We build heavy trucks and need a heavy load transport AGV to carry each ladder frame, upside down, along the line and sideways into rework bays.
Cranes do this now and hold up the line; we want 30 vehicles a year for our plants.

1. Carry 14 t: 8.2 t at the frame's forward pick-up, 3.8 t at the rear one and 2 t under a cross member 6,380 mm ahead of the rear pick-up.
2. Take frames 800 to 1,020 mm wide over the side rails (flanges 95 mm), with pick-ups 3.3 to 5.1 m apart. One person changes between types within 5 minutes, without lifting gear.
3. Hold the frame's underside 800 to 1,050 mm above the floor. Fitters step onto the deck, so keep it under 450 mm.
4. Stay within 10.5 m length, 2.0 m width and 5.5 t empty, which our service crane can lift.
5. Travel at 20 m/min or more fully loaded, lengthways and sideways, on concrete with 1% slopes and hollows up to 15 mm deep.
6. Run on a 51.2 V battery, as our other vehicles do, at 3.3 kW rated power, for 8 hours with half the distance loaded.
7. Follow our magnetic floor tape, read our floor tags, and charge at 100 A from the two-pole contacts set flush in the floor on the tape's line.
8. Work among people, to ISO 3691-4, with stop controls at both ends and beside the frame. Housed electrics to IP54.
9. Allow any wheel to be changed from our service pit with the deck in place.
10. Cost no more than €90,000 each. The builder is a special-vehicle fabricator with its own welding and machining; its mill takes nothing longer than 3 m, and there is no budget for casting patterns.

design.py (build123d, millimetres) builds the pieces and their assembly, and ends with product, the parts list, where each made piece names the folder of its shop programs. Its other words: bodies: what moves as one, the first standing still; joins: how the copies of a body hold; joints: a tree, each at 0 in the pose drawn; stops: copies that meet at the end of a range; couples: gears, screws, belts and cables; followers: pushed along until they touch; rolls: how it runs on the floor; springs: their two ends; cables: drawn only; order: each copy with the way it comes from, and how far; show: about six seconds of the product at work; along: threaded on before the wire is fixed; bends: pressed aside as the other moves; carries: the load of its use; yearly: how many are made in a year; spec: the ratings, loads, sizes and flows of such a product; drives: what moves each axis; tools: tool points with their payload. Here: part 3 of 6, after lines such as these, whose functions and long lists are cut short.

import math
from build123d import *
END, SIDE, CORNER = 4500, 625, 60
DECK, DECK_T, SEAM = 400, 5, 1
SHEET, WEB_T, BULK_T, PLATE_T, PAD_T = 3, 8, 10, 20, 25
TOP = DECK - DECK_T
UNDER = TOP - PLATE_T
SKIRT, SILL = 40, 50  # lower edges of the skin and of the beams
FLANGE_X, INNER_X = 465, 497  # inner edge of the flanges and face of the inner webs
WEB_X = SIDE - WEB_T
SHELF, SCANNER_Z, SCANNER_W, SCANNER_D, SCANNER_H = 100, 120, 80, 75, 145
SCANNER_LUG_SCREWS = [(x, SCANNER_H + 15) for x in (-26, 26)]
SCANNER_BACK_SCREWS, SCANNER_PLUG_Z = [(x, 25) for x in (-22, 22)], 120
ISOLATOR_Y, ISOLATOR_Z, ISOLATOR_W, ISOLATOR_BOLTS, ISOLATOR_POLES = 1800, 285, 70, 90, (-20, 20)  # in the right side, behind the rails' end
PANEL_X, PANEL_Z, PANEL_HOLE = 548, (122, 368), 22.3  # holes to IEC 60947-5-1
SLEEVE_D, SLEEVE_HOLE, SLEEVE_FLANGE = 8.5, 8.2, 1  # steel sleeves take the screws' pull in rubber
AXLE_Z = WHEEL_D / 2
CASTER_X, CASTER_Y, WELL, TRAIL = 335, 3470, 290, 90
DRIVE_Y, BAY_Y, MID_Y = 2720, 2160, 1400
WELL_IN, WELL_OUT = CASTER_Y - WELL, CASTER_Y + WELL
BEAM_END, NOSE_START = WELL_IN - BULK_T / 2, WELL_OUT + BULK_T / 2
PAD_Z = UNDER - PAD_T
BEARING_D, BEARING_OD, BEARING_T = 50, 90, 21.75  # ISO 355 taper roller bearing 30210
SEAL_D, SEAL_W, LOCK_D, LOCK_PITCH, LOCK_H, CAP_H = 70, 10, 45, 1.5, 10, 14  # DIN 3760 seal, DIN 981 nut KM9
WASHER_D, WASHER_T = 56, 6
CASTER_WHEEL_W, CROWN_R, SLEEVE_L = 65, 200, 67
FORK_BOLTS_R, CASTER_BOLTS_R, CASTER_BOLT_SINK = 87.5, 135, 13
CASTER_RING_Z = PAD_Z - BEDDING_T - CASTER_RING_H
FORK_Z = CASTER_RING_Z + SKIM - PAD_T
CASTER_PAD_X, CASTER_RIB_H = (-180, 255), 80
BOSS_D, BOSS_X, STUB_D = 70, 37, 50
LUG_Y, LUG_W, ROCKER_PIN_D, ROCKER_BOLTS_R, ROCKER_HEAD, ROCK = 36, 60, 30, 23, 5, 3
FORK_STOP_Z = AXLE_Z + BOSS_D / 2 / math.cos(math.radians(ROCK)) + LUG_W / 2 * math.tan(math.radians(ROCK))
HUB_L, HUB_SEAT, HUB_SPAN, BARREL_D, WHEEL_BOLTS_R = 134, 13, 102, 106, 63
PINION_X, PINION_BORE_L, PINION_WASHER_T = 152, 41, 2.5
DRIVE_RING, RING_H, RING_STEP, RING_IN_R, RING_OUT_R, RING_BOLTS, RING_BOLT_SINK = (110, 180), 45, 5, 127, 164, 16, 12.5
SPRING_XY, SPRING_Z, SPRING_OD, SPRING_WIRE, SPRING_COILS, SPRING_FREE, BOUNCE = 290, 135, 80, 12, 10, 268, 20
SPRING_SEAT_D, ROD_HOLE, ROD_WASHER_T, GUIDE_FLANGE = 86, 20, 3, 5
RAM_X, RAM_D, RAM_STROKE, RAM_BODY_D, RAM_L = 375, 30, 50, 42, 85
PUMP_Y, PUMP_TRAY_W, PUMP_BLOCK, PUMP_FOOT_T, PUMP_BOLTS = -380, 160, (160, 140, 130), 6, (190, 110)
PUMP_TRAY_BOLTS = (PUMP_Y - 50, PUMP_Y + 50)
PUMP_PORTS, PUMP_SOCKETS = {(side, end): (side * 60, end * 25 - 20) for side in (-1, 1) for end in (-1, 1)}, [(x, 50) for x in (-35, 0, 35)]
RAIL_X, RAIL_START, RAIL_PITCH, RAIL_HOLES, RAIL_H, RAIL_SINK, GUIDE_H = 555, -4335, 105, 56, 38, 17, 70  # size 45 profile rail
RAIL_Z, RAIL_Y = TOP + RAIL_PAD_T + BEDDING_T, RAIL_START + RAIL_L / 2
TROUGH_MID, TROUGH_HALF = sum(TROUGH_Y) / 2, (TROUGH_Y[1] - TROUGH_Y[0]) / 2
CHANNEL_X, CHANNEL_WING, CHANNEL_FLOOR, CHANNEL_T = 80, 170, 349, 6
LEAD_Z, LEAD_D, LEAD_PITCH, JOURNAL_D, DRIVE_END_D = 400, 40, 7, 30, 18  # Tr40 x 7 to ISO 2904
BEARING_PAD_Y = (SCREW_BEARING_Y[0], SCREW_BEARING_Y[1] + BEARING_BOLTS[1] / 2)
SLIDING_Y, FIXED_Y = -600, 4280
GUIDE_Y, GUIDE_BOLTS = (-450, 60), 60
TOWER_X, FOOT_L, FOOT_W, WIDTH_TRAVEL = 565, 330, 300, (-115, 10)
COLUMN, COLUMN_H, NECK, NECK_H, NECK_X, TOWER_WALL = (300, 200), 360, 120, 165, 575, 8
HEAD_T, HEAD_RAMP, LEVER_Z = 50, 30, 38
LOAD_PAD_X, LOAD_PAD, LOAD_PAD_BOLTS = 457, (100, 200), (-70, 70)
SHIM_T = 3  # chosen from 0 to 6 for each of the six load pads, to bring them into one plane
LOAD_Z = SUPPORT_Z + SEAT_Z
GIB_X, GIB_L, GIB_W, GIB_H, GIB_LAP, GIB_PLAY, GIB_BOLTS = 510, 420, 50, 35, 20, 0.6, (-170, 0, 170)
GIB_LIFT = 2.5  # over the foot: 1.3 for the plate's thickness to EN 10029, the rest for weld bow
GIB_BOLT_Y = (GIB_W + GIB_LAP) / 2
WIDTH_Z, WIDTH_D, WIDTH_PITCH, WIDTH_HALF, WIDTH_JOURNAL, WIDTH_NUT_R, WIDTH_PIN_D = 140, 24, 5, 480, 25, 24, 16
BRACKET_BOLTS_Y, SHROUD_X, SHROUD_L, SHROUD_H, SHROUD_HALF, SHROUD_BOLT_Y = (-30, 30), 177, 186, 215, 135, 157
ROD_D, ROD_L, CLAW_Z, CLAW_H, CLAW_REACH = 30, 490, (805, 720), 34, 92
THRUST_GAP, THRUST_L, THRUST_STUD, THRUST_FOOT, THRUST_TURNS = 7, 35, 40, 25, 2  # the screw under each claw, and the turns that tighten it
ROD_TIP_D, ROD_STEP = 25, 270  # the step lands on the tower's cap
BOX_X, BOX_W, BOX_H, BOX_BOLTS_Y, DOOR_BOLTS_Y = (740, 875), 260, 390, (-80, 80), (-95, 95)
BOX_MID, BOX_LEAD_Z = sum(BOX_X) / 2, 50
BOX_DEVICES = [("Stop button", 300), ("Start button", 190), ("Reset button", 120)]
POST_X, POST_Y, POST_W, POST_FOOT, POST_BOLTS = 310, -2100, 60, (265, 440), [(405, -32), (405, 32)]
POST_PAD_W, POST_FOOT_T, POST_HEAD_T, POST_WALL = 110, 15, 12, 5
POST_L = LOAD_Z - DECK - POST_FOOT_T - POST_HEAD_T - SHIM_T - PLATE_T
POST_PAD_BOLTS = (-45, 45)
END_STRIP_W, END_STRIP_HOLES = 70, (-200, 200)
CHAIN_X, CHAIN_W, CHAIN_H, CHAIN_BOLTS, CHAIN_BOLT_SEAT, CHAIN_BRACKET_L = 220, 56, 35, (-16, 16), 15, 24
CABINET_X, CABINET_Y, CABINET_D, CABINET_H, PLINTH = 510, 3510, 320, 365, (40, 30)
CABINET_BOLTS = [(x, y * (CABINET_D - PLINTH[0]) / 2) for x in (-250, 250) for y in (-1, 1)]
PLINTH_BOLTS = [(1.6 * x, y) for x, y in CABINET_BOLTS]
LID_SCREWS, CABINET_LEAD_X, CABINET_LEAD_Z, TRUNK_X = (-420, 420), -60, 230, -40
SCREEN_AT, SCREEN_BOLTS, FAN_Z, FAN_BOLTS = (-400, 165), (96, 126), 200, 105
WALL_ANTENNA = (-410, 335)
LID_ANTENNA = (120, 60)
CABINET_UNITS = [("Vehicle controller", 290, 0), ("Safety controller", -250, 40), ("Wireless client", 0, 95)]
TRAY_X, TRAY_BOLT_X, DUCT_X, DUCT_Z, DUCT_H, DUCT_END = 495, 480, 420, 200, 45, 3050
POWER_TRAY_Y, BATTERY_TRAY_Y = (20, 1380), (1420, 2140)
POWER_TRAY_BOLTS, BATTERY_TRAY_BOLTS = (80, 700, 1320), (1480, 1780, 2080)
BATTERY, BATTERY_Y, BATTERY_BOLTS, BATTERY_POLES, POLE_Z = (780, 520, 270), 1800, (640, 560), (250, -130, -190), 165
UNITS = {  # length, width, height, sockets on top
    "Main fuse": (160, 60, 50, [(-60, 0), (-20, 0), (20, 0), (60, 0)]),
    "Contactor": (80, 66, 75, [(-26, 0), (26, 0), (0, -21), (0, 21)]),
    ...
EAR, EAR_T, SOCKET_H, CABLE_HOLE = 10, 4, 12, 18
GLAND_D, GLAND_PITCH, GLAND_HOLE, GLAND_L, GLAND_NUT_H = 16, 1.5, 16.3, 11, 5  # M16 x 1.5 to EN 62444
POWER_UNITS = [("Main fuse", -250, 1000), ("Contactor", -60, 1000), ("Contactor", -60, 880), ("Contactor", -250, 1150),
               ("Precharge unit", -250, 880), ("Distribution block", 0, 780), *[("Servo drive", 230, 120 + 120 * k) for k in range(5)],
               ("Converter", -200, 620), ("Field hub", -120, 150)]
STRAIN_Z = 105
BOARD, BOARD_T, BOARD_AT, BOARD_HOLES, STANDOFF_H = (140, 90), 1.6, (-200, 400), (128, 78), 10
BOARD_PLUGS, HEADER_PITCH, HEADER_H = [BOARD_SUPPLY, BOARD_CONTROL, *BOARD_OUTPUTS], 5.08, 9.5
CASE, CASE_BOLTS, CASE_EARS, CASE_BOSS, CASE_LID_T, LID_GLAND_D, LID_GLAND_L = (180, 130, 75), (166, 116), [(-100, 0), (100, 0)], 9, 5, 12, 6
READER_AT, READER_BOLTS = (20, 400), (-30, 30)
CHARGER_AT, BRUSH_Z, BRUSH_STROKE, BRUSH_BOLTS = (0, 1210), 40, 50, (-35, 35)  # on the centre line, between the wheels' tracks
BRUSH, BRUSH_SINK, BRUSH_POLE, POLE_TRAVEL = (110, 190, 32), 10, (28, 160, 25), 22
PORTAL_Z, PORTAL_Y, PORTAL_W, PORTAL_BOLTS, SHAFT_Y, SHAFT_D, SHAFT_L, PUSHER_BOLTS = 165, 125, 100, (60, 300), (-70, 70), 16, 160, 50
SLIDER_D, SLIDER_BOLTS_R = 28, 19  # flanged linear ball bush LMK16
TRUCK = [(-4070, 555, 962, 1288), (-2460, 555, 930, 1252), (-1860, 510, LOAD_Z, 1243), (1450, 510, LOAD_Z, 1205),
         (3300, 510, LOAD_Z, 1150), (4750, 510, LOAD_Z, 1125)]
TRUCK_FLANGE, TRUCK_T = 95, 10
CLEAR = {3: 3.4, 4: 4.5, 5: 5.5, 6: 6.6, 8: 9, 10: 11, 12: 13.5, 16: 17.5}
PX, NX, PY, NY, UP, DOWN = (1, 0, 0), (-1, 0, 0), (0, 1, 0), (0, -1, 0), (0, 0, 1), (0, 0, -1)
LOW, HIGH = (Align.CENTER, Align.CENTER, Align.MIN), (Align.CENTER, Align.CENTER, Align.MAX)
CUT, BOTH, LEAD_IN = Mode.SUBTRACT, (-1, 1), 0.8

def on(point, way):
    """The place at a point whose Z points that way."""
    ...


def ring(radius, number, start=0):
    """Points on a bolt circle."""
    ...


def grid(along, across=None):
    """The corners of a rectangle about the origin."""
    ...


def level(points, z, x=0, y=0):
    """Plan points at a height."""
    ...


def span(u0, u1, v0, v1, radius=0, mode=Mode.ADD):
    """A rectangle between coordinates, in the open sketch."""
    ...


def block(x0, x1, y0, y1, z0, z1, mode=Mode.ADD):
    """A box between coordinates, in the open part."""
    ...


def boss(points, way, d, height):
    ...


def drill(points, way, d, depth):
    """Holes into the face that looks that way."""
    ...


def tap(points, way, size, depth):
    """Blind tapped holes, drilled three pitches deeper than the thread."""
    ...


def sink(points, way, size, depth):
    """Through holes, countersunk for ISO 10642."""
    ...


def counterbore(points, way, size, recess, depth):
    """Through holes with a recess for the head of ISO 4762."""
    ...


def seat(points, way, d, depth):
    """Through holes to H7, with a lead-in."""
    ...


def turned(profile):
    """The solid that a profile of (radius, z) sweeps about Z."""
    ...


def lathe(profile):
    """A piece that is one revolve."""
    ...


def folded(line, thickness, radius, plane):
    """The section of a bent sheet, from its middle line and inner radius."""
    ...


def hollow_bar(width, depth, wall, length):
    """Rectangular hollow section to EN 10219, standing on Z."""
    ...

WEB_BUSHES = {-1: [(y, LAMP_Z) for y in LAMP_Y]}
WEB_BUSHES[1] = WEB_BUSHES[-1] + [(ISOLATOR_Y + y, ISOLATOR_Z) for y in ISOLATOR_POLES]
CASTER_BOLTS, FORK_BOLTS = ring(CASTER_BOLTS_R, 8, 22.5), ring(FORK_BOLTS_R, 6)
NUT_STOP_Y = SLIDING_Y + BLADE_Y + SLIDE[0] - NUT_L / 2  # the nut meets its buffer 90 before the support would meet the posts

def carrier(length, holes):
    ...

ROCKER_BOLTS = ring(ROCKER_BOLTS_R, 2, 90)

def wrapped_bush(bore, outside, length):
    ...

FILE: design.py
def make_gib():
    with BuildPart() as gib:
        with BuildSketch(Plane.YZ):
            span(0, GIB_W, 0, GIB_H)
            span(0, GIB_LAP, 0, PLATE_T + GIB_LIFT, mode=CUT)
        extrude(amount=GIB_L / 2, both=True)
        drill([(x, GIB_BOLT_Y, GIB_H) for x in GIB_BOLTS], UP, CLEAR[10], GIB_H)
    return gib.part


def make_tower_foot():
    with BuildPart() as foot:
        with BuildSketch():
            RectangleRounded(FOOT_L, FOOT_W, 5)
        extrude(amount=PLATE_T)
    return foot.part


def make_tower_column():
    z = WIDTH_Z - 2 * PLATE_T
    with BuildPart() as column:
        add(hollow_bar(*COLUMN, TOWER_WALL, COLUMN_H))
        drill([(-COLUMN[0] / 2, 0, z)], NX, 35, TOWER_WALL)
        drill([(-COLUMN[0] / 2, y, z + v) for y, v in ring(WIDTH_NUT_R, 3, 90)], NX, 6, TOWER_WALL)
        for end in BOTH:  # for the grease gun
            drill([(x, end * COLUMN[1] / 2, z - 20) for x in (-10, 30)], (0, end, 0), 25, TOWER_WALL)
    return column.part


def make_tower_cap():
    with BuildPart() as cap:
        with BuildSketch():
            RectangleRounded(COLUMN[0] + 20, COLUMN[1] + 20, 20)
            with Locations((NECK_X - TOWER_X, 0)):
                Circle(ROD_TIP_D / 2 + 0.5, mode=CUT)
        extrude(amount=PLATE_T)
        drill([(LOAD_PAD_X - TOWER_X, y, PLATE_T) for y in LOAD_PAD_BOLTS], UP, 8, PLATE_T)
    return cap.part


def make_tower_neck():
    return hollow_bar(NECK, NECK, TOWER_WALL, NECK_H)


HEAD_LEAD_IN = HEAD_T * math.tan(math.radians(HEAD_RAMP))


def make_tower_head():
    with BuildPart() as head:
        with BuildSketch(Plane.XZ):  # the ramp on its inner side leads the hanging frame in
            Polygon((-NECK / 2, 0), (NECK / 2, 0), (NECK / 2, HEAD_T), (HEAD_LEAD_IN - NECK / 2, HEAD_T), align=None)
        extrude(amount=NECK / 2, both=True)
        drill([(0, 0, HEAD_T)], UP, ROD_D + 0.5, HEAD_T)
        drill([(NECK / 2, 0, LEVER_Z)], PX, 12, NECK / 2)
    return head.part


PAD_SEAT, PAD_WASHER_T = 8, 1.6  # under the screws' washers


def load_pad(size, holes):
    with BuildPart() as pad:
        Box(*size, PLATE_T, align=LOW)
        drill([(0, y, PLATE_T) for y in holes], UP, CLEAR[8], PLATE_T)
        drill([(0, y, PLATE_T) for y in holes], UP, 18, PLATE_T - PAD_SEAT)
    return pad.part


def make_load_pad():
    return load_pad(LOAD_PAD, LOAD_PAD_BOLTS)


def shim(size, holes):
    with BuildPart() as plate:
        Box(*size, SHIM_T, align=LOW)
        drill([(0, y, SHIM_T) for y in holes], UP, CLEAR[8], SHIM_T)
    return plate.part


def make_pad_shim():
    return shim(LOAD_PAD, LOAD_PAD_BOLTS)


HOLDDOWN_PROFILE = [(0, -ROD_L), (ROD_TIP_D / 2, -ROD_L, 2), (ROD_TIP_D / 2, -ROD_STEP), (ROD_D / 2, -ROD_STEP), (ROD_D / 2, 0), (0, 0)]


def make_holddown_rod():
    return lathe(HOLDDOWN_PROFILE)


def make_claw():
    with BuildPart() as claw:
        with BuildSketch(Plane.XZ) as side:
            span(-25, CLAW_REACH + 20, 0, CLAW_H)
            fillet(side.vertices().group_by(Axis.Y)[-1], 12)
        extrude(amount=PAD_T / 2, both=True)
        drill([(CLAW_REACH, 0, 0)], DOWN, 12, CLAW_H)
    return claw.part


def make_thrust_screw():  # 2 kN by hand; four of them hold the bare frame with 4 kN against the 1.6 of an emergency stop
    with BuildPart() as screw:
        add(turned([(0, -THRUST_STUD), (6, -THRUST_STUD, 1), (6, 0), (25, 0, 3), (25, 20, 3), (THRUST_FOOT / 2, 20), (THRUST_FOOT / 2, THRUST_L, 1), (0, THRUST_L)]))
        with PolarLocations(29, 7):
            Cylinder(8, THRUST_L, align=LOW, mode=CUT)
    return screw.part


LEVER_STUD = NECK / 2 - ROD_D / 2 + 5


def make_clamping_lever():
    with BuildPart() as lever:
        add(turned([(0, -LEVER_STUD), (6, -LEVER_STUD, 1), (6, 0), (11, 0), (16, 8), (16, 36, 4), (0, 36)]))
        with Locations(Pos(0, 0, 22) * Rot(0, 72, 0)):
            add(turned([(0, 0), (8, 0), (8, 60), (13, 80), (15, 190, 8), (0, 190)]))
    return lever.part


def make_width_screw():
    half = [(WIDTH_JOURNAL / 2 - 0.02, 70, 0.4), (WIDTH_D / 2, 70), (WIDTH_D / 2, WIDTH_HALF, 1.5), (0, WIDTH_HALF)]
    return lathe([*[(r, -z, *c) for r, z, *c in half[::-1]], *half])


def make_width_nut():
    with BuildPart() as nut:
        add(turned([(WIDTH_D / 2 + 0.05, -35), (17.3, -35, 1), (17.3, 0), (31, 0), (31, 12), (WIDTH_D / 2 + 0.05, 12)]))
        drill(level(ring(WIDTH_NUT_R, 3, 90), 12), UP, CLEAR[6], 12)
    return nut.part


WIDTH_BUSH_OD = 28


def make_width_bracket():
    low = PLATE_T - WIDTH_Z
    with BuildPart() as bracket:
        with BuildSketch() as side:
            span(-50, 50, low, 40)
            chamfer(side.vertices().group_by(Axis.Y)[-1], 25)
        extrude(amount=PAD_T)
        seat([(0, 0, PAD_T)], UP, WIDTH_BUSH_OD, PAD_T)
        tap([(y, low, PAD_T / 2) for y in BRACKET_BOLTS_Y], NY, 10, 18)
    return bracket.part


def make_width_bush():
    return wrapped_bush(WIDTH_JOURNAL, WIDTH_BUSH_OD, PAD_T)


SET_Z = 8  # of the set screws in collar and handwheel


def make_set_collar():
    with BuildPart() as collar:
        add(turned([(WIDTH_JOURNAL / 2, 0), (20, 0, 0.8), (20, 2 * SET_Z, 0.8), (WIDTH_JOURNAL / 2, 2 * SET_Z)]))
        drill([(0, 20, SET_Z)], PY, 8, 12)
    return collar.part


def make_handwheel():
    with BuildPart() as wheel:
        add(turned([(WIDTH_JOURNAL / 2, 0), (22, 0, 1), (22, 26), (70, 32), (70, 40), (22, 36), (WIDTH_JOURNAL / 2, 36)]))
        with Locations((0, 0, 36)):
            Torus(69, 11)
        drill([(0, 22, SET_Z)], PY, 8, 14)
    return wheel.part


SHROUD_LINE = [(end * y, z) for end in BOTH for y, z in [(SHROUD_HALF, SHROUD_H), (SHROUD_HALF, SHEET / 2), (SHROUD_BOLT_Y + 12, SHEET / 2)][::end]]


def make_screw_shroud():
    with BuildPart() as shroud:
        extrude(folded(SHROUD_LINE, SHEET, SHEET, Plane.YZ), SHROUD_L / 2, both=True)
        drill([(0, end * SHROUD_BOLT_Y, SHEET) for end in BOTH], UP, CLEAR[5], SHEET)
    return shroud.part


BOX_HALF, BOX_END_T = (BOX_X[1] - BOX_X[0]) / 2, 12
BOX_LINE = [(x, end * (BOX_W - SHEET) / 2) for end in BOTH for x in (SHEET / 2 - BOX_HALF, BOX_HALF - SHEET)[::end]]


def box_wall(lead):
    with BuildPart() as wall:
        extrude(folded(BOX_LINE, SHEET, SHEET, Plane.XY), BOX_H)
        drill([(0, lead * BOX_W / 2, BOX_LEAD_Z)], (0, lead, 0), GLAND_HOLE, SHEET)
    return wall.part


def make_right_box_wall():
    return box_wall(1)


def make_left_box_wall():
    return box_wall(-1)


def box_end(floor):
    with BuildPart() as plate:
        with BuildSketch() as plan:
            Rectangle(2 * (BOX_HALF - SHEET), BOX_W - 2 * SHEET)
            fillet(plan.vertices().group_by(Axis.X)[0], SHEET + 0.5)
        extrude(amount=BOX_END_T)
        tap([(BOX_HALF - SHEET, y, BOX_END_T / 2) for y in DOOR_BOLTS_Y], PX, 4, 9)
        if floor:
            drill([(0, y, BOX_END_T) for y in BOX_BOLTS_Y], UP, 8, BOX_END_T)
    return plate.part


def make_box_floor():
    return box_end(True)


def make_box_roof():
    return box_end(False)

DOOR_SCREWS = [(y, z) for y in DOOR_BOLTS_Y for z in (BOX_END_T / 2, BOX_H - BOX_END_T / 2)]


def make_box_door():
    with BuildPart() as door:
        with BuildSketch(Plane.YZ):
            span(-BOX_W / 2, BOX_W / 2, 0, BOX_H, 3)
            with Locations(*[(0, z) for _, z in BOX_DEVICES]):
                Circle(PANEL_HOLE / 2, mode=CUT)
            with Locations(*DOOR_SCREWS):
                Circle(CLEAR[4] / 2, mode=CUT)
        extrude(amount=SHEET)
    return door.part


def make_post_foot():
    with BuildPart() as foot:
        with BuildSketch():
            span(*POST_FOOT, -POST_PAD_W / 2, POST_PAD_W / 2, 8)
            with Locations(*POST_BOLTS):
                Circle(CLEAR[16] / 2, mode=CUT)
            with Locations((POST_X, 0)):  # vent
                Circle(10, mode=CUT)
        extrude(amount=POST_FOOT_T)
    return foot.part


def make_post_tube():
    return hollow_bar(POST_W, POST_W, POST_WALL, POST_L)


def make_post_gusset():
    with BuildPart() as gusset:
        with BuildSketch(Plane.XZ):
            with BuildLine():
                Polyline((10, 160), (0, 160), (0, 0), (85, 0), (85, 12))
                RadiusArc((85, 12), (10, 160), 260)
            make_face()
        extrude(amount=WEB_T / 2, both=True)
    return gusset.part


def make_post_head():
    with BuildPart() as head:
        with BuildSketch():
            RectangleRounded(80, 120, 5)
        extrude(amount=POST_HEAD_T)
        drill([(0, y, POST_HEAD_T) for y in POST_PAD_BOLTS], UP, 8, POST_HEAD_T)
    return head.part


POST_PAD = (80, 120)


def make_post_load_pad():
    return load_pad(POST_PAD, POST_PAD_BOLTS)


def make_post_shim():
    return shim(POST_PAD, POST_PAD_BOLTS)


def station(y):
    """The truck frame's outer face, underside and top at a place along it."""
    a, b = next((a, b) for a, b in zip(TRUCK, TRUCK[1:]) if y <= b[0])
    return [u + (v - u) * (y - a[0]) / (b[0] - a[0]) for u, v in zip(a[1:], b[1:])]


def make_truck_frame():
    with BuildPart() as frame:
        for y, x, low, top in TRUCK:
            with BuildSketch(Plane.XZ.offset(-y)):
                span(x - TRUCK_FLANGE, x, low, top)
                span(x - TRUCK_FLANGE, x - TRUCK_T, low + TRUCK_T, top - TRUCK_T, mode=CUT)
        loft(ruled=True)
        holes = [(y, 45) for y in range(-3400, -2500, 100)] + [(y, drop) for y in (-3000, -2850, -2200, -2050) for drop in (130, 190, 250)]
        holes += [(y, drop) for y in (2300, 2800, 3300) for drop in (60, 130, 200)]
        drill([(600, y, station(y)[2] - drop) for y, drop in holes], PX, 16, 130)
        drill([(600, y, station(y)[2] - 150) for y in (-2714, 540, 1020, 1600)], PX, 55, 130)
        bolts = ((-3860, 65), (-3910, 250), (-3980, 65), (-3250, 125), (-3420, 125), (-3420, 190), (-3540, 190), (-2220, 55))
        x, low, top = station(-1200)
        block(x - 4, x + 6, -1420, -980, low + 20, top - 20)  # bolted gusset
        bolts += ((-1200, 60), *[(y, drop) for y in (-1350, -1050) for drop in (60, 125, 190, 255)])
        boss([(station(y)[0] - TRUCK_T - 12, y, station(y)[2] - drop) for y, drop in bolts], PX, 30, TRUCK_T + 26)
        for y, length, height, drop in ((-3700, 170, 250, 15), (-3350, 260, 150, 15), (-1700, 330, 125, 140)):  # spring hangers
            x, _, top = station(y)
            with BuildSketch(Plane.YZ.offset(x - 70)) as hanger:
                Polygon((y - length / 2, top - 8), (y + length / 2, top - 8), (y + length / 4, top + 0.6 * height), (y + 0.4 * length, top + height),
                        (y - 0.4 * length, top + height), (y - length / 4, top + 0.6 * height), align=None)
                with Locations((y, top + 0.7 * height)):
                    Circle(22, mode=CUT)
            extrude(amount=95)
            with BuildSketch(Plane.YZ.offset(x - 4)):
                Polygon((y - length / 3, top - drop), (y + length / 3, top - drop), (y + length / 2, top - 8), (y - length / 2, top - 8), align=None)
            extrude(amount=29)
        mirror(about=Plane.YZ)
        boss([(-550, -3950, 1140)], PX, 100, 1100)
        for y in (POST_Y, -900, 700, 2400, 4600):  # cross members
            x, low, top = station(y)
            low = LOAD_Z if y == POST_Y else low + 40
            with BuildSketch(Plane.YZ):
                span(y - 70, y + 70, low, top - 40)
                span(y - 70 + TRUCK_T, y + 70, low + TRUCK_T, top - 40 - TRUCK_T, mode=CUT)
            extrude(amount=x - 7, both=True)
    return frame.part


# ---------------------------------------------------------------- cabinet

CABINET_LINE = [(side * (CABINET_X - SHEET / 2), y) for side in BOTH for y in ((SHEET - CABINET_D) / 2, CABINET_D / 2 - SHEET)[::side]]
LID_TAB = (60, 25, WEB_T)
LID_TAB_Y = CABINET_D / 2 - SHEET - LID_TAB[1] / 2


def make_plinth_bar():
    with BuildPart() as bar:
        Box(2 * CABINET_X, *PLINTH, align=LOW)
        drill([(x, 0, PLINTH[1]) for x, y in CABINET_BOLTS + PLINTH_BOLTS if y > 0], UP, 8, PLINTH[1])
    return bar.part


def make_cabinet_floor():
    with BuildPart() as floor:
        with BuildSketch():
            RectangleRounded(2 * CABINET_X, CABINET_D, 3)
            with Locations((TRUNK_X, 0)):
                Circle(GLAND_HOLE / 2, mode=CUT)
            with Locations(*CABINET_BOLTS):
                Circle(CLEAR[8] / 2, mode=CUT)
        extrude(amount=-DECK_T)
        drill([p for name, x, y in CABINET_UNITS for p in level(ears(name), 0, x, y)], UP, 5, DECK_T)
    return floor.part


def make_cabinet_wall():
    with BuildPart() as wall:
        extrude(folded(CABINET_LINE, SHEET, SHEET, Plane.XY), CABINET_H)
        with BuildSketch(Plane.YZ):  # fan grilles
            with Locations((0, FAN_Z)):
                with GridLocations(0, 12, 1, 8):
                    SlotOverall(86, 6)
                with Locations(*grid(FAN_BOLTS)):
                    Circle(CLEAR[4] / 2)
        extrude(amount=CABINET_X, both=True, mode=CUT)
        x, z = SCREEN_AT
        block(x - 40, x + 40, -CABINET_D, 0, z - 55, z + 55, CUT)
        drill([(x + u, -CABINET_D / 2, z + v) for u, v in grid(*SCREEN_BOLTS)], NY, 3, SHEET)
        drill([(WALL_ANTENNA[0], -CABINET_D / 2, WALL_ANTENNA[1])], NY, GLAND_HOLE, SHEET)
    return wall.part


def make_cabinet_back():
    with BuildPart() as back:
        block(-CABINET_X, CABINET_X, CABINET_D / 2 - SHEET, CABINET_D / 2, 0, CABINET_H)
        drill([(CABINET_LEAD_X, CABINET_D / 2, CABINET_LEAD_Z)], PY, GLAND_HOLE, SHEET)
    return back.part


def make_lid_tab():
    with BuildPart() as bar:
        Box(*LID_TAB, align=HIGH)
        drill([(0, 0, 0)], UP, 5, WEB_T)
    return bar.part


def make_cabinet_lid():
    with BuildPart() as lid:
        with BuildSketch():
            RectangleRounded(2 * CABINET_X, CABINET_D, 3)
            with Locations(*[(x, end * LID_TAB_Y) for x in LID_SCREWS for end in BOTH]):
                Circle(CLEAR[5] / 2, mode=CUT)
            with Locations(LID_ANTENNA):
                Circle(GLAND_HOLE / 2, mode=CUT)
        extrude(amount=SHEET)
    return lid.part


def make_antenna():
    with BuildPart() as antenna:
        add(turned([(0, -GLAND_L), (GLAND_D / 2, -GLAND_L, 0.8), (GLAND_D / 2, 0), (20, 0), (20, 24), (0, 24)]))
        fillet(antenna.edges().group_by(Axis.Z)[-1], 10)
    return antenna.part


def make_touch_screen():
    with BuildPart() as screen:
        with BuildSketch():
            RectangleRounded(SCREEN_BOLTS[0] + 14, SCREEN_BOLTS[1] + 14, 5)
        extrude(amount=6)
        Box(78, 108, 36, align=HIGH)
        block(-38, 38, -53, 53, 5, 6, CUT)
        drill(level(grid(*SCREEN_BOLTS), 6), UP, CLEAR[3], 6)
    return screen.part


def make_cabinet_fan():
    with BuildPart() as fan:
        with BuildSketch():
            RectangleRounded(120, 120, 6)
            Circle(57, mode=CUT)
            Circle(21)
            with PolarLocations(39, 7):
                Rectangle(42, 9, rotation=15)
        extrude(amount=25)
        drill(level(grid(FAN_BOLTS), 0), DOWN, 4, 10)
    return fan.part


# ---------------------------------------------------------------- electrics

def ears(name):
    """The two fixing holes of a housed unit."""
    return [(side * (UNITS[name][0] / 2 + EAR), 0) for side in BOTH]


def housed(name, fins=0):
    """A bought unit in a closed housing, with two ears and keyed sockets on top."""
    length, width, height, sockets = UNITS[name]
    with BuildPart() as unit:
        with BuildSketch():
            RectangleRounded(length, width, 4)
        extrude(amount=height)
        Box(length + 4 * EAR, 20, EAR_T, align=LOW)
        for k in range(fins):
            z = height * (k + 1) / (fins + 1)
            block(-length, length, width / 2 - 10, width, z - 3, z + 3, CUT)
        boss(level(sockets, height), UP, 17, SOCKET_H)
        drill(level(ears(name), EAR_T), UP, CLEAR[5], EAR_T)
    return unit.part


ISOLATOR_L = 60


def make_isolator():
    with BuildPart() as switch:
        with BuildSketch():
            RectangleRounded(ISOLATOR_BOLTS + 16, ISOLATOR_BOLTS + 16, 8)
        extrude(amount=EAR_T)
        with BuildSketch():
            RectangleRounded(ISOLATOR_W, ISOLATOR_W, 10)
        extrude(amount=-ISOLATOR_L)
        boss([(0, 0, EAR_T)], UP, 64, 10)
        block(-7, 7, -36, 36, EAR_T + 10, 36)
        drill([(7, 22, 25)], PX, 9, 14)  # for a padlock
        boss([(x, 0, -ISOLATOR_L) for x in ISOLATOR_POLES], DOWN, 17, SOCKET_H)
        drill(level(grid(ISOLATOR_BOLTS), EAR_T), UP, CLEAR[5], EAR_T)
    return switch.part


def make_main_fuse():
    return housed("Main fuse")


def make_contactor():
    return housed("Contactor")


def make_precharge_unit():
    return housed("Precharge unit")


def make_distribution_block():
    return housed("Distribution block")


def make_servo_drive():
    return housed("Servo drive", 9)


def make_converter():
    return housed("Converter", 3)


def make_field_hub():
    return housed("Field hub")


def make_strain_sensor():
    return housed("Strain sensor")


def make_junction_box():
    return housed("Junction box")


def make_vehicle_controller():
    return housed("Vehicle controller", 4)


def make_safety_controller():
    return housed("Safety controller")


def make_wireless_client():
    return housed("Wireless client")


def make_battery():
    length, width, height = BATTERY
    with BuildPart() as pack:
        Box(length, width, height, align=LOW)
        fillet(pack.edges().filter_by(Axis.Z), 10)
        Box(BATTERY_BOLTS[0] + 60, BATTERY_BOLTS[1] + 40, 6, align=LOW)
        boss([(x, -width / 2, POLE_Z) for x in BATTERY_POLES], NY, 28, 25)
        drill(level(grid(*BATTERY_BOLTS), 6), UP, CLEAR[8], 6)
    return pack.part


def make_battery_tray():
    with BuildPart() as tray:
        with BuildSketch():
            span(-TRAY_X, TRAY_X, *BATTERY_TRAY_Y, 10)
            with Locations(*[(side * TRAY_BOLT_X, y) for side in BOTH for y in BATTERY_TRAY_BOLTS]):
                Circle(CLEAR[10] / 2, mode=CUT)
        extrude(amount=-WEB_T)
        drill(level(grid(*BATTERY_BOLTS), 0, y=BATTERY_Y), UP, 8, WEB_T)
    return tray.part


def make_pump_tray():
    with BuildPart() as tray:
        with BuildSketch():
            span(-TRAY_X, TRAY_X, PUMP_Y - PUMP_TRAY_W / 2, PUMP_Y + PUMP_TRAY_W / 2, 10)
            with Locations(*[(side * TRAY_BOLT_X, y) for side in BOTH for y in PUMP_TRAY_BOLTS]):
                Circle(CLEAR[10] / 2, mode=CUT)
        extrude(amount=-WEB_T)
        drill(level(grid(*PUMP_BOLTS), 0, y=PUMP_Y), UP, 8, WEB_T)
    return tray.part


def make_hydraulic_power_pack():
    length, width, height = PUMP_BLOCK
    with BuildPart() as pack:
        Box(*PUMP_BLOCK, align=LOW)
        Box(PUMP_BOLTS[0] + 30, width, PUMP_FOOT_T, align=LOW)
        boss([(-length / 2, 0, 75)], NX, 80, 170)  # motor
        block(length / 2, length / 2 + 180, -40, 40, 20, height)  # tank
        boss([(side * 45, -width / 2, 70) for side in BOTH], NY, 30, 20)
        with Locations(*[on((side * 45, -width / 2 - 20, 70), NY) for side in BOTH]):  # accumulators
            add(turned([(0, 0), (43, 0, 20), (43, 130, 20), (0, 130)]))
        boss(level([*PUMP_PORTS.values(), *PUMP_SOCKETS], height), UP, 17, SOCKET_H)
        drill(level(grid(*PUMP_BOLTS), PUMP_FOOT_T), UP, CLEAR[8], PUMP_FOOT_T)
    return pack.part


def make_power_tray():
    x, y = CHARGER_AT
    with BuildPart() as tray:
        with BuildSketch():
            span(-TRAY_X, TRAY_X, *POWER_TRAY_Y, 10)
            span(x - 60, x + 60, y - 105, y + 105, 10, CUT)
            with Locations(*[(side * TRAY_BOLT_X, y) for side in BOTH for y in POWER_TRAY_BOLTS]):
                Circle(CLEAR[10] / 2, mode=CUT)
            with Locations(READER_AT):
                Circle(11, mode=CUT)
        extrude(amount=-DECK_T)
        drill([p for name, u, v in POWER_UNITS for p in level(ears(name), 0, u, v)], UP, 5, DECK_T)
        drill(level(grid(*PORTAL_BOLTS), 0, *CHARGER_AT), UP, 5, DECK_T)
        drill(level(CASE_EARS, 0, *BOARD_AT), UP, 5, DECK_T)
        drill([(READER_AT[0] + u, READER_AT[1], 0) for u in READER_BOLTS], UP, CLEAR[5], DECK_T)
    return tray.part


def make_output_board():
    with BuildPart() as board:
        with BuildSketch():
            Rectangle(*BOARD)
            with Locations(*grid(*BOARD_HOLES)):
                Circle(1.6, mode=CUT)
        extrude(amount=BOARD_T)
        for (x, y), poles in zip(BOARD_PLUGS, (2, 5, 2, 4)):
            with Locations((x, y + 0.5, BOARD_T)):
                Box(poles * HEADER_PITCH + 2, 8.6, HEADER_H, align=LOW)
    return board.part


def make_board_case():
    length, width, height = CASE
    with BuildPart() as case:
        with BuildSketch():
            RectangleRounded(length, width, 7)
        extrude(amount=height)
        with BuildSketch(Plane.XY.offset(EAR_T)):
            RectangleRounded(length - 6, width - 6, 4)
            with Locations(*grid(*CASE_BOLTS)):
                Circle(6, mode=CUT)
        extrude(amount=height, mode=CUT)
        Box(length + 4 * EAR, 20, EAR_T, align=LOW)
        boss(level(grid(*BOARD_HOLES), 0), UP, 8, CASE_BOSS)
        drill(level(grid(*BOARD_HOLES), CASE_BOSS), UP, 3, 7)
        drill(level(grid(*CASE_BOLTS), height), UP, 4, 10)
        drill(level(CASE_EARS, EAR_T), UP, CLEAR[5], EAR_T)
    return case.part


def make_board_lid():
    with BuildPart() as lid:
        with BuildSketch():
            RectangleRounded(*CASE[:2], 7)
        extrude(amount=CASE_LID_T)
        drill(level(grid(*CASE_BOLTS), CASE_LID_T), UP, CLEAR[4], CASE_LID_T)
        drill(level(BOARD_PLUGS, CASE_LID_T), UP, LID_GLAND_D, CASE_LID_T)
    return lid.part


def make_standoff():
    with BuildPart() as standoff:
        with BuildSketch():
            RegularPolygon(2.75, 6, major_radius=False)
        extrude(amount=STANDOFF_H)
        Cylinder(1.5, 6, align=HIGH)
        drill([(0, 0, STANDOFF_H)], UP, 3, 6)
    return standoff.part


def make_tag_reader():
    with BuildPart() as reader:
        Box(80, 80, 18, align=HIGH)
        fillet(reader.edges().filter_by(Axis.Z), 8)
        boss([(0, 0, 0)], UP, 14, 18)
        drill([(x, 0, 0) for x in READER_BOLTS], UP, 5, 10)
    return reader.part


PORTAL_LINE = [(end * y, z) for end in BOTH for y, z in [(PORTAL_Y, PORTAL_Z - DECK_T / 2), (PORTAL_Y, SILL + DECK_T / 2), (PORTAL_BOLTS[1] / 2 + 14, SILL + DECK_T / 2)][::end]]
CARRIER_Z = BRUSH_Z + BRUSH_POLE[2] + BRUSH[2]
PUSHER_PLUG = (0, 26, 140)


def make_charger_portal():
    with BuildPart() as portal:
        extrude(folded(PORTAL_LINE, DECK_T, DECK_T, Plane.YZ), PORTAL_W / 2, both=True)
        drill([(0, 0, PORTAL_Z)], UP, 24, DECK_T)
        drill([(0, y, PORTAL_Z) for y in SHAFT_Y], UP, SLIDER_D + 0.4, DECK_T)
        drill([p for y in SHAFT_Y for p in level(ring(SLIDER_BOLTS_R, 4, 45), PORTAL_Z, y=y)], UP, 4, DECK_T)
        drill(level(grid(PUSHER_BOLTS), PORTAL_Z), UP, 5, DECK_T)
        drill(level(grid(*PORTAL_BOLTS), SILL + DECK_T), UP, CLEAR[5], DECK_T)
    return portal.part


def make_brush_pusher_case():
    with BuildPart() as case:
        with BuildSketch():
            RectangleRounded(PUSHER_BOLTS + 14, PUSHER_BOLTS + 14, 5)
        extrude(amount=6)
        boss([(0, 0, 6)], UP, 44, 160)
        boss([(0, 18, PUSHER_PLUG[2])], PY, 14, PUSHER_PLUG[1] - 18)
        drill([(0, 0, 0)], DOWN, 20.1, 100)
        drill(level(grid(PUSHER_BOLTS), 6), UP, CLEAR[5], 6)
    return case.part


def make_brush_pusher_rod():
    with BuildPart() as rod:
        Cylinder(10, PORTAL_Z + 100 - CARRIER_Z - BULK_T, align=LOW)
        drill([(0, 0, 0)], DOWN, 6, 14)
    return rod.part


def make_linear_bush():
    with BuildPart() as bush:
        with BuildSketch():
            RectangleRounded(37, 37, 5)
        extrude(amount=6)
        with Locations((0, 0, 6)):
            Cylinder(SLIDER_D / 2, 37, align=HIGH)
        Hole(SHAFT_D / 2 + 0.02)
        drill(level(ring(SLIDER_BOLTS_R, 4, 45), 6), UP, CLEAR[4], 6)
    return bush.part


def make_brush_shaft():
    with BuildPart() as shaft:
        Cylinder(SHAFT_D / 2, SHAFT_L, align=LOW)
        tap([(0, 0, 0)], DOWN, 6, 13)
    return shaft.part


BRUSH_POLES, BRUSH_POLE_Y = (-32, 32), 45


def make_brush_carrier():
    with BuildPart() as plate:
        with BuildSketch():
            RectangleRounded(40, 180, 5)
        extrude(amount=BULK_T)
        sink([(0, y, 0) for y in (0, *SHAFT_Y)], DOWN, 6, BULK_T)
        drill([(0, y, BULK_T) for y in BRUSH_BOLTS], UP, 6, BULK_T)
    return plate.part


POLE_LIP = 3  # each pole hangs by its rim on a lip of the block


def make_charging_brush():
    (width, length, _), low = BRUSH_POLE, -BRUSH[2]
    with BuildPart() as brush:
        Box(*BRUSH, align=HIGH)
        with Locations(*[(x, 0, low) for x in BRUSH_POLES]):
            Box(width + 0.4, length + 0.4, POLE_LIP, align=LOW, mode=CUT)
        with Locations(*[(x, 0, low + POLE_LIP) for x in BRUSH_POLES]):
            Box(width + 2 * POLE_LIP + 0.4, length + 2 * POLE_LIP + 0.4, POLE_LIP + POLE_TRAVEL, align=LOW, mode=CUT)
        boss([(x, BRUSH_POLE_Y, 0) for x in BRUSH_POLES], UP, 14, 12)
        counterbore([(0, y, low) for y in BRUSH_BOLTS], DOWN, 6, BRUSH_SINK, BRUSH[2])
    return brush.part


def make_brush_pole():
    width, length, height = BRUSH_POLE
    with BuildPart() as pole:
        Box(width, length, height + POLE_LIP, align=LOW)
        chamfer(pole.edges().group_by(Axis.Z)[0], 2)
        with Locations((0, 0, height + POLE_LIP)):
            Box(width + 2 * POLE_LIP, length + 2 * POLE_LIP, POLE_LIP, align=LOW)
    return pole.part


# ---------------------------------------------------------------- scanners and panel devices

# The scanners hang head down, the display over the window. They scan 150 above the floor, under the 200 of the lying test piece of ISO 3691-4.
SCANNER_WINDOW, SCANNER_SPINE, SCANNER_PLUG_L = (16, 44), 12, 20
SCANNER_EYE = 20  # the mirror's axis behind the front: 9 outside both faces of the body, so that the beam runs along them
SCANNER_DISPLAY, SCANNER_FASCIA = (58, 104), SCANNER_D - 25


def scanner_slice(back, levels):
    """The scanner's section from a depth to its front and between two heights."""
    with BuildPart() as piece:
        with BuildSketch(Plane.XY.offset(levels[0])) as plan:
            span(-SCANNER_W / 2, SCANNER_W / 2, back, SCANNER_D)
            fillet(plan.vertices().group_by(Axis.Y)[-1], SCANNER_EYE)
        extrude(plan.sketch, levels[1] - levels[0])
    return piece.part


def make_scanner_window():
    return scanner_slice(SCANNER_SPINE, SCANNER_WINDOW)


def make_scanner_display():
    return scanner_slice(SCANNER_FASCIA, SCANNER_DISPLAY)


def make_scanner_body():
    with BuildPart() as body:
        add(scanner_slice(0, (0, SCANNER_H)))
        block(-36, 36, 0, SHEET, SCANNER_H, SCANNER_H + 24)
        block(-SCANNER_W, SCANNER_W, SCANNER_SPINE, SCANNER_D, *SCANNER_WINDOW, CUT)
        block(-SCANNER_W, SCANNER_W, SCANNER_FASCIA, SCANNER_D, *SCANNER_DISPLAY, CUT)
        drill([(0, 16, SCANNER_H)], UP, 14, 2)
        boss([(0, 0, SCANNER_PLUG_Z)], NY, 14, SCANNER_PLUG_L)
        drill([(x, 0, z) for x, z in SCANNER_LUG_SCREWS], NY, CLEAR[5], SHEET)
        drill([(x, 0, z) for x, z in SCANNER_BACK_SCREWS], NY, 5, 10)
    return body.part


FLUSH = 5  # height of the panel devices that lie in or near the scanners' plane
BARREL_L, BLOCK_L, FIXING_NUT_H = 16, 44, 8


def barrel():
    """The M22 x 1.5 barrel of a panel device, and the body with its contacts behind it."""
    Cylinder(11, BARREL_L, align=HIGH)
    Cylinder(10, BLOCK_L, align=HIGH)


def round_device(profile):
    with BuildPart() as device:
        add(turned([(0, 0), *profile, (0, profile[-1][1])]))
        barrel()
    return device.part


def make_stop_button():
    with BuildPart() as button:
        add(round_device([(15, 0), (15, 14), (35, 14), (35, 34)]))
        fillet(button.edges().group_by(Axis.Z)[-1], 14)
    return button.part


def make_signal_lamp():
    with BuildPart() as lamp:
        add(round_device([(35, 0), (35, 28)]))
        fillet(lamp.edges().group_by(Axis.Z)[-1], 18)
    return lamp.part


def make_panel_lamp():
    return round_device([(35, 0), (35, FLUSH, 3)])


def push_button():
    return round_device([(20, 0), (20, 9, 2), (14, 9), (14, 13, 1)])


def make_start_button():
    return push_button()


def make_reset_button():
    return push_button()


def make_key_switch():
    with BuildPart() as switch:
        add(push_button())
        block(-1.5, 1.5, -11, 11, 13, 32)
    return switch.part


def flat_device(width, height, depth):
    with BuildPart() as device:
        with BuildSketch():
            RectangleRounded(width, height, 5)
        extrude(amount=depth)
        chamfer(device.edges().group_by(Axis.Z)[-1], 1.5)
        barrel()
    return device.part


def make_sounder():
    with BuildPart() as sounder:
        add(flat_device(64, 68, 10))
        with Locations((0, 0, 10)), GridLocations(10, 0, 5, 1):
            Box(4, 50, 8, mode=CUT)
    return sounder.part


def make_pendant_socket():
    with BuildPart() as socket:
        add(flat_device(64, 64, FLUSH))
        with Locations((0, 0, FLUSH)), GridLocations(28, 0, 2, 1):
            Box(18, 44, 6, mode=CUT)
    return socket.part


def make_status_strip():
    return flat_device(44, 140, FLUSH)


def thin_nut(size, flats, height):
    with BuildPart() as nut:
        with BuildSketch():
            RegularPolygon(flats / 2, 6, major_radius=False)
            Circle(size / 2, mode=CUT)
        extrude(amount=-height)
    return nut.part


def make_fixing_nut():
    return thin_nut(22, 27, FIXING_NUT_H)


def cable_gland(size, length, flats, height, bore):
    with BuildPart() as gland:
        with BuildSketch():
            RegularPolygon(flats / 2, 6, major_radius=False)
        extrude(amount=height - 8)
        add(turned([(0, -length), (size / 2, -length, 0.8), (size / 2, height - 8), (flats / 2 - 0.5, height - 8), (flats / 2 - 0.5, height, 2.5), (0, height)]))
        Hole(bore / 2)
    return gland.part


def make_cable_gland():
    return cable_gland(GLAND_D, GLAND_L, 20, 22, 8.4)


def make_lid_gland():
    return cable_gland(LID_GLAND_D, LID_GLAND_L, 15, 18, 7.4)


def make_gland_nut():
    return thin_nut(GLAND_D, 22, GLAND_NUT_H)


# ---------------------------------------------------------------- standard parts

CAP_HEAD = {3: 5.5, 4: 7, 5: 8.5, 6: 10, 8: 13, 10: 16, 12: 18, 16: 24}
BUTTON_HEAD = {3: (5.7, 1.65), 4: (7.6, 2.2), 5: (9.5, 2.75), 6: (10.5, 3.3), 8: (14, 4.4), 10: (17.5, 5.5)}
SCREW_STANDARDS = {"Cap": "ISO4762", "Button": "ISO7380", "Countersunk": "ISO10642", "Set": "ISO4026"}


def make_screw(kind, size, length):
    r = size / 2
    if kind == "Cap":
        head, top, key = [(r, 0), (CAP_HEAD[size] / 2, 0), (CAP_HEAD[size] / 2, size, size / 10)], size, 0.8 * size
    elif kind == "Button":
        d, top = BUTTON_HEAD[size]
        head, key = [(r, 0), (d / 2, 0), (d / 2, 0.15 * top), (0.45 * d, 0.4 * top), (0.35 * d, 0.75 * top), (0.22 * d, top)], 0.6 * size
    elif kind == "Countersunk":
        head, top, key = [(r, -0.62 * size), (1.12 * size, 0)], 0, 0.6 * size
    else:
        head, top, key = [(r, 0)], 0, 0.5 * size
    with BuildPart() as screw:
        add(turned([(0, -length), (r, -length, min(0.6, 0.12 * size)), *head, (0, top)]))
        with BuildSketch(Plane.XY.offset(top)):
            RegularPolygon(key / 2, 6, major_radius=False)
        extrude(amount=-0.4 * size, mode=CUT)
    return screw.part


def washer(bore, outside, thickness):
    return lathe([(bore / 2, 0), (outside / 2, 0), (outside / 2, thickness), (bore / 2, thickness)])


def make_pinion_washer():
    return washer(10.5, 40, PINION_WASHER_T)


def make_rod_washer():
    return washer(17, 30, ROD_WASHER_T)


def make_screw_sleeve():
    return lathe([(3.2, -PLATE_T), (SLEEVE_D / 2, -PLATE_T), (SLEEVE_D / 2, 0), (6, 0), (6, SLEEVE_FLANGE), (3.2, SLEEVE_FLANGE)])


def make_cable_bush():
    return lathe([(6.5, -WEB_T), (CABLE_HOLE / 2 + 0.3, -WEB_T, 1), (CABLE_HOLE / 2 + 0.3, 0), (12, 0), (12, 2), (6.5, 2, 1)])


def make_chain_bracket():
    with BuildPart() as bracket:
        Box(CHAIN_W, CHAIN_BRACKET_L, CHAIN_H, align=LOW)
        drill([(0, CHAIN_BRACKET_L / 2, CHAIN_H / 2)], PY, 12.2, CHAIN_BRACKET_L)
        counterbore([(x, 0, CHAIN_H) for x in CHAIN_BOLTS], UP, 5, CHAIN_H - CHAIN_BOLT_SEAT, CHAIN_H)
    return bracket.part


def make_pad_washer():
    return washer(8.4, 16, PAD_WASHER_T)


# ---------------------------------------------------------------- where each copy stands, and in which order it goes in

PLACES, BODIES, SCREWS = {}, {"frame": []}, {}
JOINS, JOINTS, STOPS, COUPLES, FOLLOWERS, DRIVES, SPRINGS, BENDS, WHEELS, CABLES = [], [], [], [], [], [], [], [], [], []
HERE, HALF_TURN, FLIP_X, FLIP_Y = Location(), Rot(0, 0, 180), Rot(0, 180, 0), Rot(180, 0, 0)


def facing(point, x, z):
    """The place at a point with these X and Z."""
    return Plane(point, x_dir=x, z_dir=z).location


def spot(at, point):
    return [round(v, 3) for v in (at * Pos(*point)).position]


def heading(at, way):
    return [round(v, 5) for v in ((at * Pos(*way)).position - at.position).normalized()]


def join(how, firsts, seconds):
    """Joins each of the first copies to each of the second."""
    JOINS.extend([a, b, how] for a in firsts for b in seconds)


# Screws are class 10.9 or better and set with medium thread locker; gears, bearings, bushes and lead screws are greased.

class Bench:
    """Pieces that are put together as one group; places and ways count from "at"."""

    def __init__(self, name, at=HERE, body="frame"):
        self.name, self.at, self.body, self.steps = name, at, body, []

    def copies(self, piece, places, body=None):
        first = len(PLACES.setdefault(piece, []))
        PLACES[piece] += [self.at * p for p in places]
        names = [f"{piece}-{k + 1}" for k in range(first, first + len(places))]
        BODIES.setdefault(body or self.body, []).extend(names)
        return names

    def step(self, names, way=None, travel=0):
        self.steps.append({"put": list(names), **({"from": heading(self.at, way), "travel": travel} if way else {})})
        return names

    def put(self, piece, places, way=None, travel=0, body=None):
        return self.step(self.copies(piece, places if isinstance(places, list) else [places], body), way, travel)

    def unit(self, parts, place, way=None, travel=0):
        """The parts of one bought unit, each with its body."""
        return self.step([self.copies(piece, [place], body)[0] for piece, body in parts], way, travel)

    def pour(self, piece, place, ground):
        """Resin that is cast in place on a copy."""
        join("glue", [ground], self.put(piece, place))
        self.steps[-1]["in_place"] = "poured"

    def screw(self, kind, size, length, points, way, body=None, travel=None):
        name = f"{kind} screw M{size}x{length}"
        SCREWS[name] = (kind, size, length)
        return self.put(name, [on(p, way) for p in points], way, travel or length + 5, body)

    def add(self, group, way=None, travel=0):
        self.steps.append({"group": group.name, "steps": group.steps})
        self.step(["@" + group.name], way, travel)

    def aside(self, name, at=HERE, body=None):
        return Bench(name, self.at * at, body or self.body)

    def turned(self, at):
        """The same group, with places that count from elsewhere."""
        other = self.aside(self.name, at)
        other.steps = self.steps
        return other

    def joint(self, name, kind, carrier, moves, at, axis, **more):
        JOINTS.append({"name": name, "type": kind, "on": carrier, "moves": moves, "at": spot(self.at, at), "axis": heading(self.at, axis), **more})


def stop(joint, at, first, second):
    STOPS.append({"joint": joint, "at": at, "between": [first, second]})


def nearest(piece, place):
    """The copy of a piece that stands nearest to a place."""
    distances = [(other.position - place.position).length for other in PLACES[piece]]
    return f"{piece}-{distances.index(min(distances)) + 1}"


def build_beam(line, side):
    """One box beam; gives its copies by name."""
    beam, inward, c = line.aside(f"{'right' if side > 0 else 'left'} beam"), (-side, 0, 0), {}
    flip, turn = (HERE, HERE) if side > 0 else (FLIP_X, HALF_TURN)
    c["outer"] = beam.put("Isolator web", Pos(WEB_X, 0, 0)) if side > 0 else beam.put("Outer web", Pos(-SIDE, 0, 0))
    c["bottom"] = beam.put("Bottom flange", Pos(0, 0, SILL + PLATE_T / 2) * flip, inward, 200)
    c["nose"] = beam.put("Nose flange", [Pos(0, 0, SHELF - PLATE_T / 2) * flip * end for end in (HERE, FLIP_Y)], inward, 200)
    c["top"] = beam.put("Top flange", Pos(0, 0, UNDER + PLATE_T / 2) * flip, UP, 100)
    c["inner"] = beam.put("Inner web", Pos(INNER_X if side > 0 else -INNER_X - WEB_T, 0, 0), inward, 100)
    c["nose web"] = beam.put("Nose web", [Pos(side * (INNER_X + WEB_T / 2), 0, 0) * end for end in (HERE, HALF_TURN)], inward, 100)
    tray = beam.put("Cable tray", turn, inward, 100)
    pads = beam.put("Spring pad", [Pos(side * SPRING_XY, end * DRIVE_Y + y, PAD_Z) * turn for end in BOTH for y in (-SPRING_XY, SPRING_XY)], inward, 100)
    pads += beam.put("Thrust pad", [Pos(side * RAM_X, end * DRIVE_Y, PAD_Z) * turn for end in BOTH], inward, 100)
    c["caster"] = beam.put("Caster pad", [Pos(side * CASTER_X, end * CASTER_Y, PAD_Z) * turn for end in BOTH], inward, 200)
    c["rib"] = beam.put("Caster rib", [Pos(side * (CASTER_X + CASTER_PAD_X[0] + BULK_T), end * CASTER_Y, PAD_Z) for end in BOTH], inward, 50)
    seats = beam.put("Rail pad", Pos(side * RAIL_X, RAIL_Y, TOP), UP, 50) + beam.put("Support pad", [Pos(side * RAIL_X, FIXED_Y + y, TOP) for y in GUIDE_Y], UP, 50)
    join("weld", c["outer"], c["bottom"] + c["nose"] + c["top"])
    join("weld", c["inner"], c["bottom"] + c["top"] + tray + pads)
    join("weld", c["top"], c["nose web"] + pads + c["caster"] + seats)
    for flange, web in zip(c["nose"] + c["caster"], c["nose web"] + c["rib"]):
        join("weld", [flange], [web])
    return beam, c


def build_frame(line):
    """The frame: MAG fillet welds, all cut edges deburred, painted afterwards."""
    (left, a), (right, b) = build_beam(line, -1), build_beam(line, 1)
    line.add(left)
    slotted = line.put("Slotted bulkhead", [Pos(0, y, 0) for y in (-BAY_Y, -MID_Y, 0)], PX, 150)
    plain = line.put("Bulkhead", [Pos(0, y, 0) for y in (MID_Y, BAY_Y)], PX, 150)
    wells = line.put("Slotted well wall", Pos(0, -WELL_IN, 0), PX, 500) + line.put("Well wall", Pos(0, WELL_IN, 0), PX, 500)
    outer = line.put("Outer well wall", [Pos(0, end * WELL_OUT, 0) for end in BOTH], PX, 500)
    line.add(right, PX, 500)
    channel = line.put("Screw channel", HERE, UP, 100)
    join("weld", channel, line.put("Nut stop", Pos(0, NUT_STOP_Y - PLATE_T, LEAD_Z), UP, 100))
    edging = line.put("Trough edging", [Pos(0, TROUGH_MID, 0) * turn for turn in (HERE, HALF_TURN)], UP, 100)
    post_pads = line.put("Post pad", [Pos(0, POST_Y, DECK) * turn for turn in (HERE, HALF_TURN)], UP, 100)
    pads = line.put("Bearing pad", [Pos(0, y, CHANNEL_FLOOR - CHANNEL_T) for y in BEARING_PAD_Y], DOWN, 400)
    join("weld", channel, slotted + wells[:1] + edging + pads)
    join("weld", post_pads, slotted[:1])
    for beam, pad in ((a, post_pads[1]), (b, post_pads[0])):
        join("weld", beam["inner"], slotted + plain + wells)
        join("weld", beam["outer"], wells + outer)
        join("weld", beam["top"], [pad])
        for k in range(2):
            join("weld", [beam["caster"][k], beam["rib"][k]], [wells[k], outer[k]])
            join("weld", [beam["nose web"][1 - k]], [outer[k]])
    for k, turn in enumerate((HALF_TURN, HERE)):
        end = line.turned(turn)
        join("weld", end.put("Hub bar", hub_place(), NY, 260), [a["nose web"][k], b["nose web"][k]])
        plate = end.put("End plate", Pos(0, -END, 0), NY, 50)
        strip = end.put("End strip", Pos(0, END_STRIP_W / 2 - END, UNDER), UP, 50)
        join("weld", plate, strip + [a["nose"][k], b["nose"][k]] + a["top"] + b["top"])
        for piece, side, beam in (("Scanner plate", -1, (b, a)[k]), ("Corner plate", 1, (a, b)[k])):
            join("weld", end.put(piece, front_corner(side) * Pos(0, 0, SHELF), (side, -1, 0), 50), plate + beam["outer"])
    for turn in (HERE, HALF_TURN):
        fit_unit(line.turned(turn), "Strain sensor", facing((0, -BEAM_END, STRAIN_Z), PX, PY))
    for side, beam in ((-1, a), (1, b)):
        join("press", beam["inner"], line.put("Cable bush", [on((side * INNER_X, y, z), (-side, 0, 0)) for y, z in WEB_BUSHES[side]], (-side, 0, 0), 15))


def front_corner(side):
    return Pos(side * (SIDE - CORNER / 2), CORNER / 2 - END, 0) * Rot(0, 0, 180 + side * 45)

def build_caster(line, name, at):
    """A caster; head and wheel set go in and come out from below, with the deck in place."""
    fork, axle, well = f"{name} fork", f"{name} axle", line.turned(at)
    well.pour("Ring bedding", Pos(0, 0, PAD_Z), nearest("Caster pad", at))
    head = well.aside(f"{name} head", body=fork)
    plate = head.put("Fork plate", Pos(0, 0, FORK_Z))
    lugs = head.put("Fork lug", [Pos(0, TRAIL + end * (LUG_Y + PLATE_T / 2), AXLE_Z) for end in BOTH], DOWN, 50)
    rest = head.put("Fork stop", Pos(0, TRAIL, FORK_STOP_Z), PX, 80)
    join("weld", plate + rest, lugs)
    head.unit([("Caster inner ring", fork), ("Caster outer ring", "frame")], Pos(0, 0, CASTER_RING_Z), UP, 30)
    head.screw("Cap", 12, 45, level(FORK_BOLTS, FORK_Z), DOWN)
    well.add(head, DOWN, 400)
    well.screw("Cap", 12, 60, level(CASTER_BOLTS, CASTER_RING_Z + RING_STEP + CASTER_BOLT_SINK), DOWN)
    well.joint(f"{name} swivel", "hinge", "frame", fork, (0, 0, CASTER_RING_Z), UP)

    wheels = well.aside(f"{name} wheel set", Pos(0, TRAIL, AXLE_Z), axle)
    bar = wheels.put("Caster axle", facing((0, 0, 0), PY, PX))
    for way in (NY, PY):
        join("press", bar, wheels.put("Axle bush", on((0, 0, 0), way), way, 50))
    wheels.joint(f"{name} rock", "hinge", fork, axle, (0, 0, 0), PY, range=[-ROCK, ROCK])  # follows an uneven floor
    for angle in (-ROCK, ROCK):
        stop(f"{name} rock", angle, bar[0], rest[0])
    for side, hand in ((-1, "left"), (1, "right")):
        stub = wheels.turned(on((side * BOSS_X, 0, 0), (side, 0, 0)))
        for k, place in enumerate(("inner", "outer")):
            wheel = f"{name} {hand} {place} wheel"
            parts = [("Caster wheel tread", wheel), ("Caster wheel centre", wheel), ("Caster wheel bearings", axle)]
            WHEELS.append([wheel, stub.unit(parts, Pos(0, 0, (k + 0.5) * SLEEVE_L), UP, 150)[0]])
            wheels.joint(wheel, "hinge", axle, wheel, (0, 0, 0), PX)
        stub.put("End washer", Pos(0, 0, 2 * SLEEVE_L), UP, 40)
        stub.screw("Cap", 12, 30, [(0, 0, 2 * SLEEVE_L + WASHER_T)], UP)
    well.add(wheels, DOWN, 300)
    pin = well.turned(facing((0, TRAIL - LUG_Y - PLATE_T, AXLE_Z), PX, PY))
    pin.put("Rocker pin", HERE, DOWN, 130, fork)
    pin.screw("Cap", 6, 16, level(ROCKER_BOLTS, -ROCKER_HEAD), DOWN, fork)


def mount_hub(bench, name, outer, inner, shaft):
    """A wheel hub with its two taper roller bearings, seal, lock nut and cap; Z runs outward from the seal's end."""
    hub = bench.aside(name, body=outer)
    house = hub.put("Wheel hub", HERE)
    first, second = Pos(0, 0, HUB_SEAT + BEARING_T) * FLIP_Y, Pos(0, 0, HUB_SEAT + HUB_SPAN - BEARING_T)
    fitted = hub.put("Taper outer ring", first, DOWN, 60) + hub.put("Taper outer ring", second, UP, 60)
    cones = hub.put("Taper inner ring", first, DOWN, 60, inner)
    fitted += hub.put("Shaft seal", Pos(0, 0, HUB_SEAT - SEAL_W - 1), DOWN, 30)
    bench.add(hub, UP, HUB_L + 10)
    cones += bench.put("Taper inner ring", second, UP, 60, inner)
    bench.put("Lock nut", Pos(0, 0, HUB_SEAT + HUB_SPAN), UP, 40, inner)
    join("press", house, fitted + bench.put("Sealing cap", Pos(0, 0, HUB_L), UP, 30, outer))
    join("press", shaft, cones)
    return house[0]
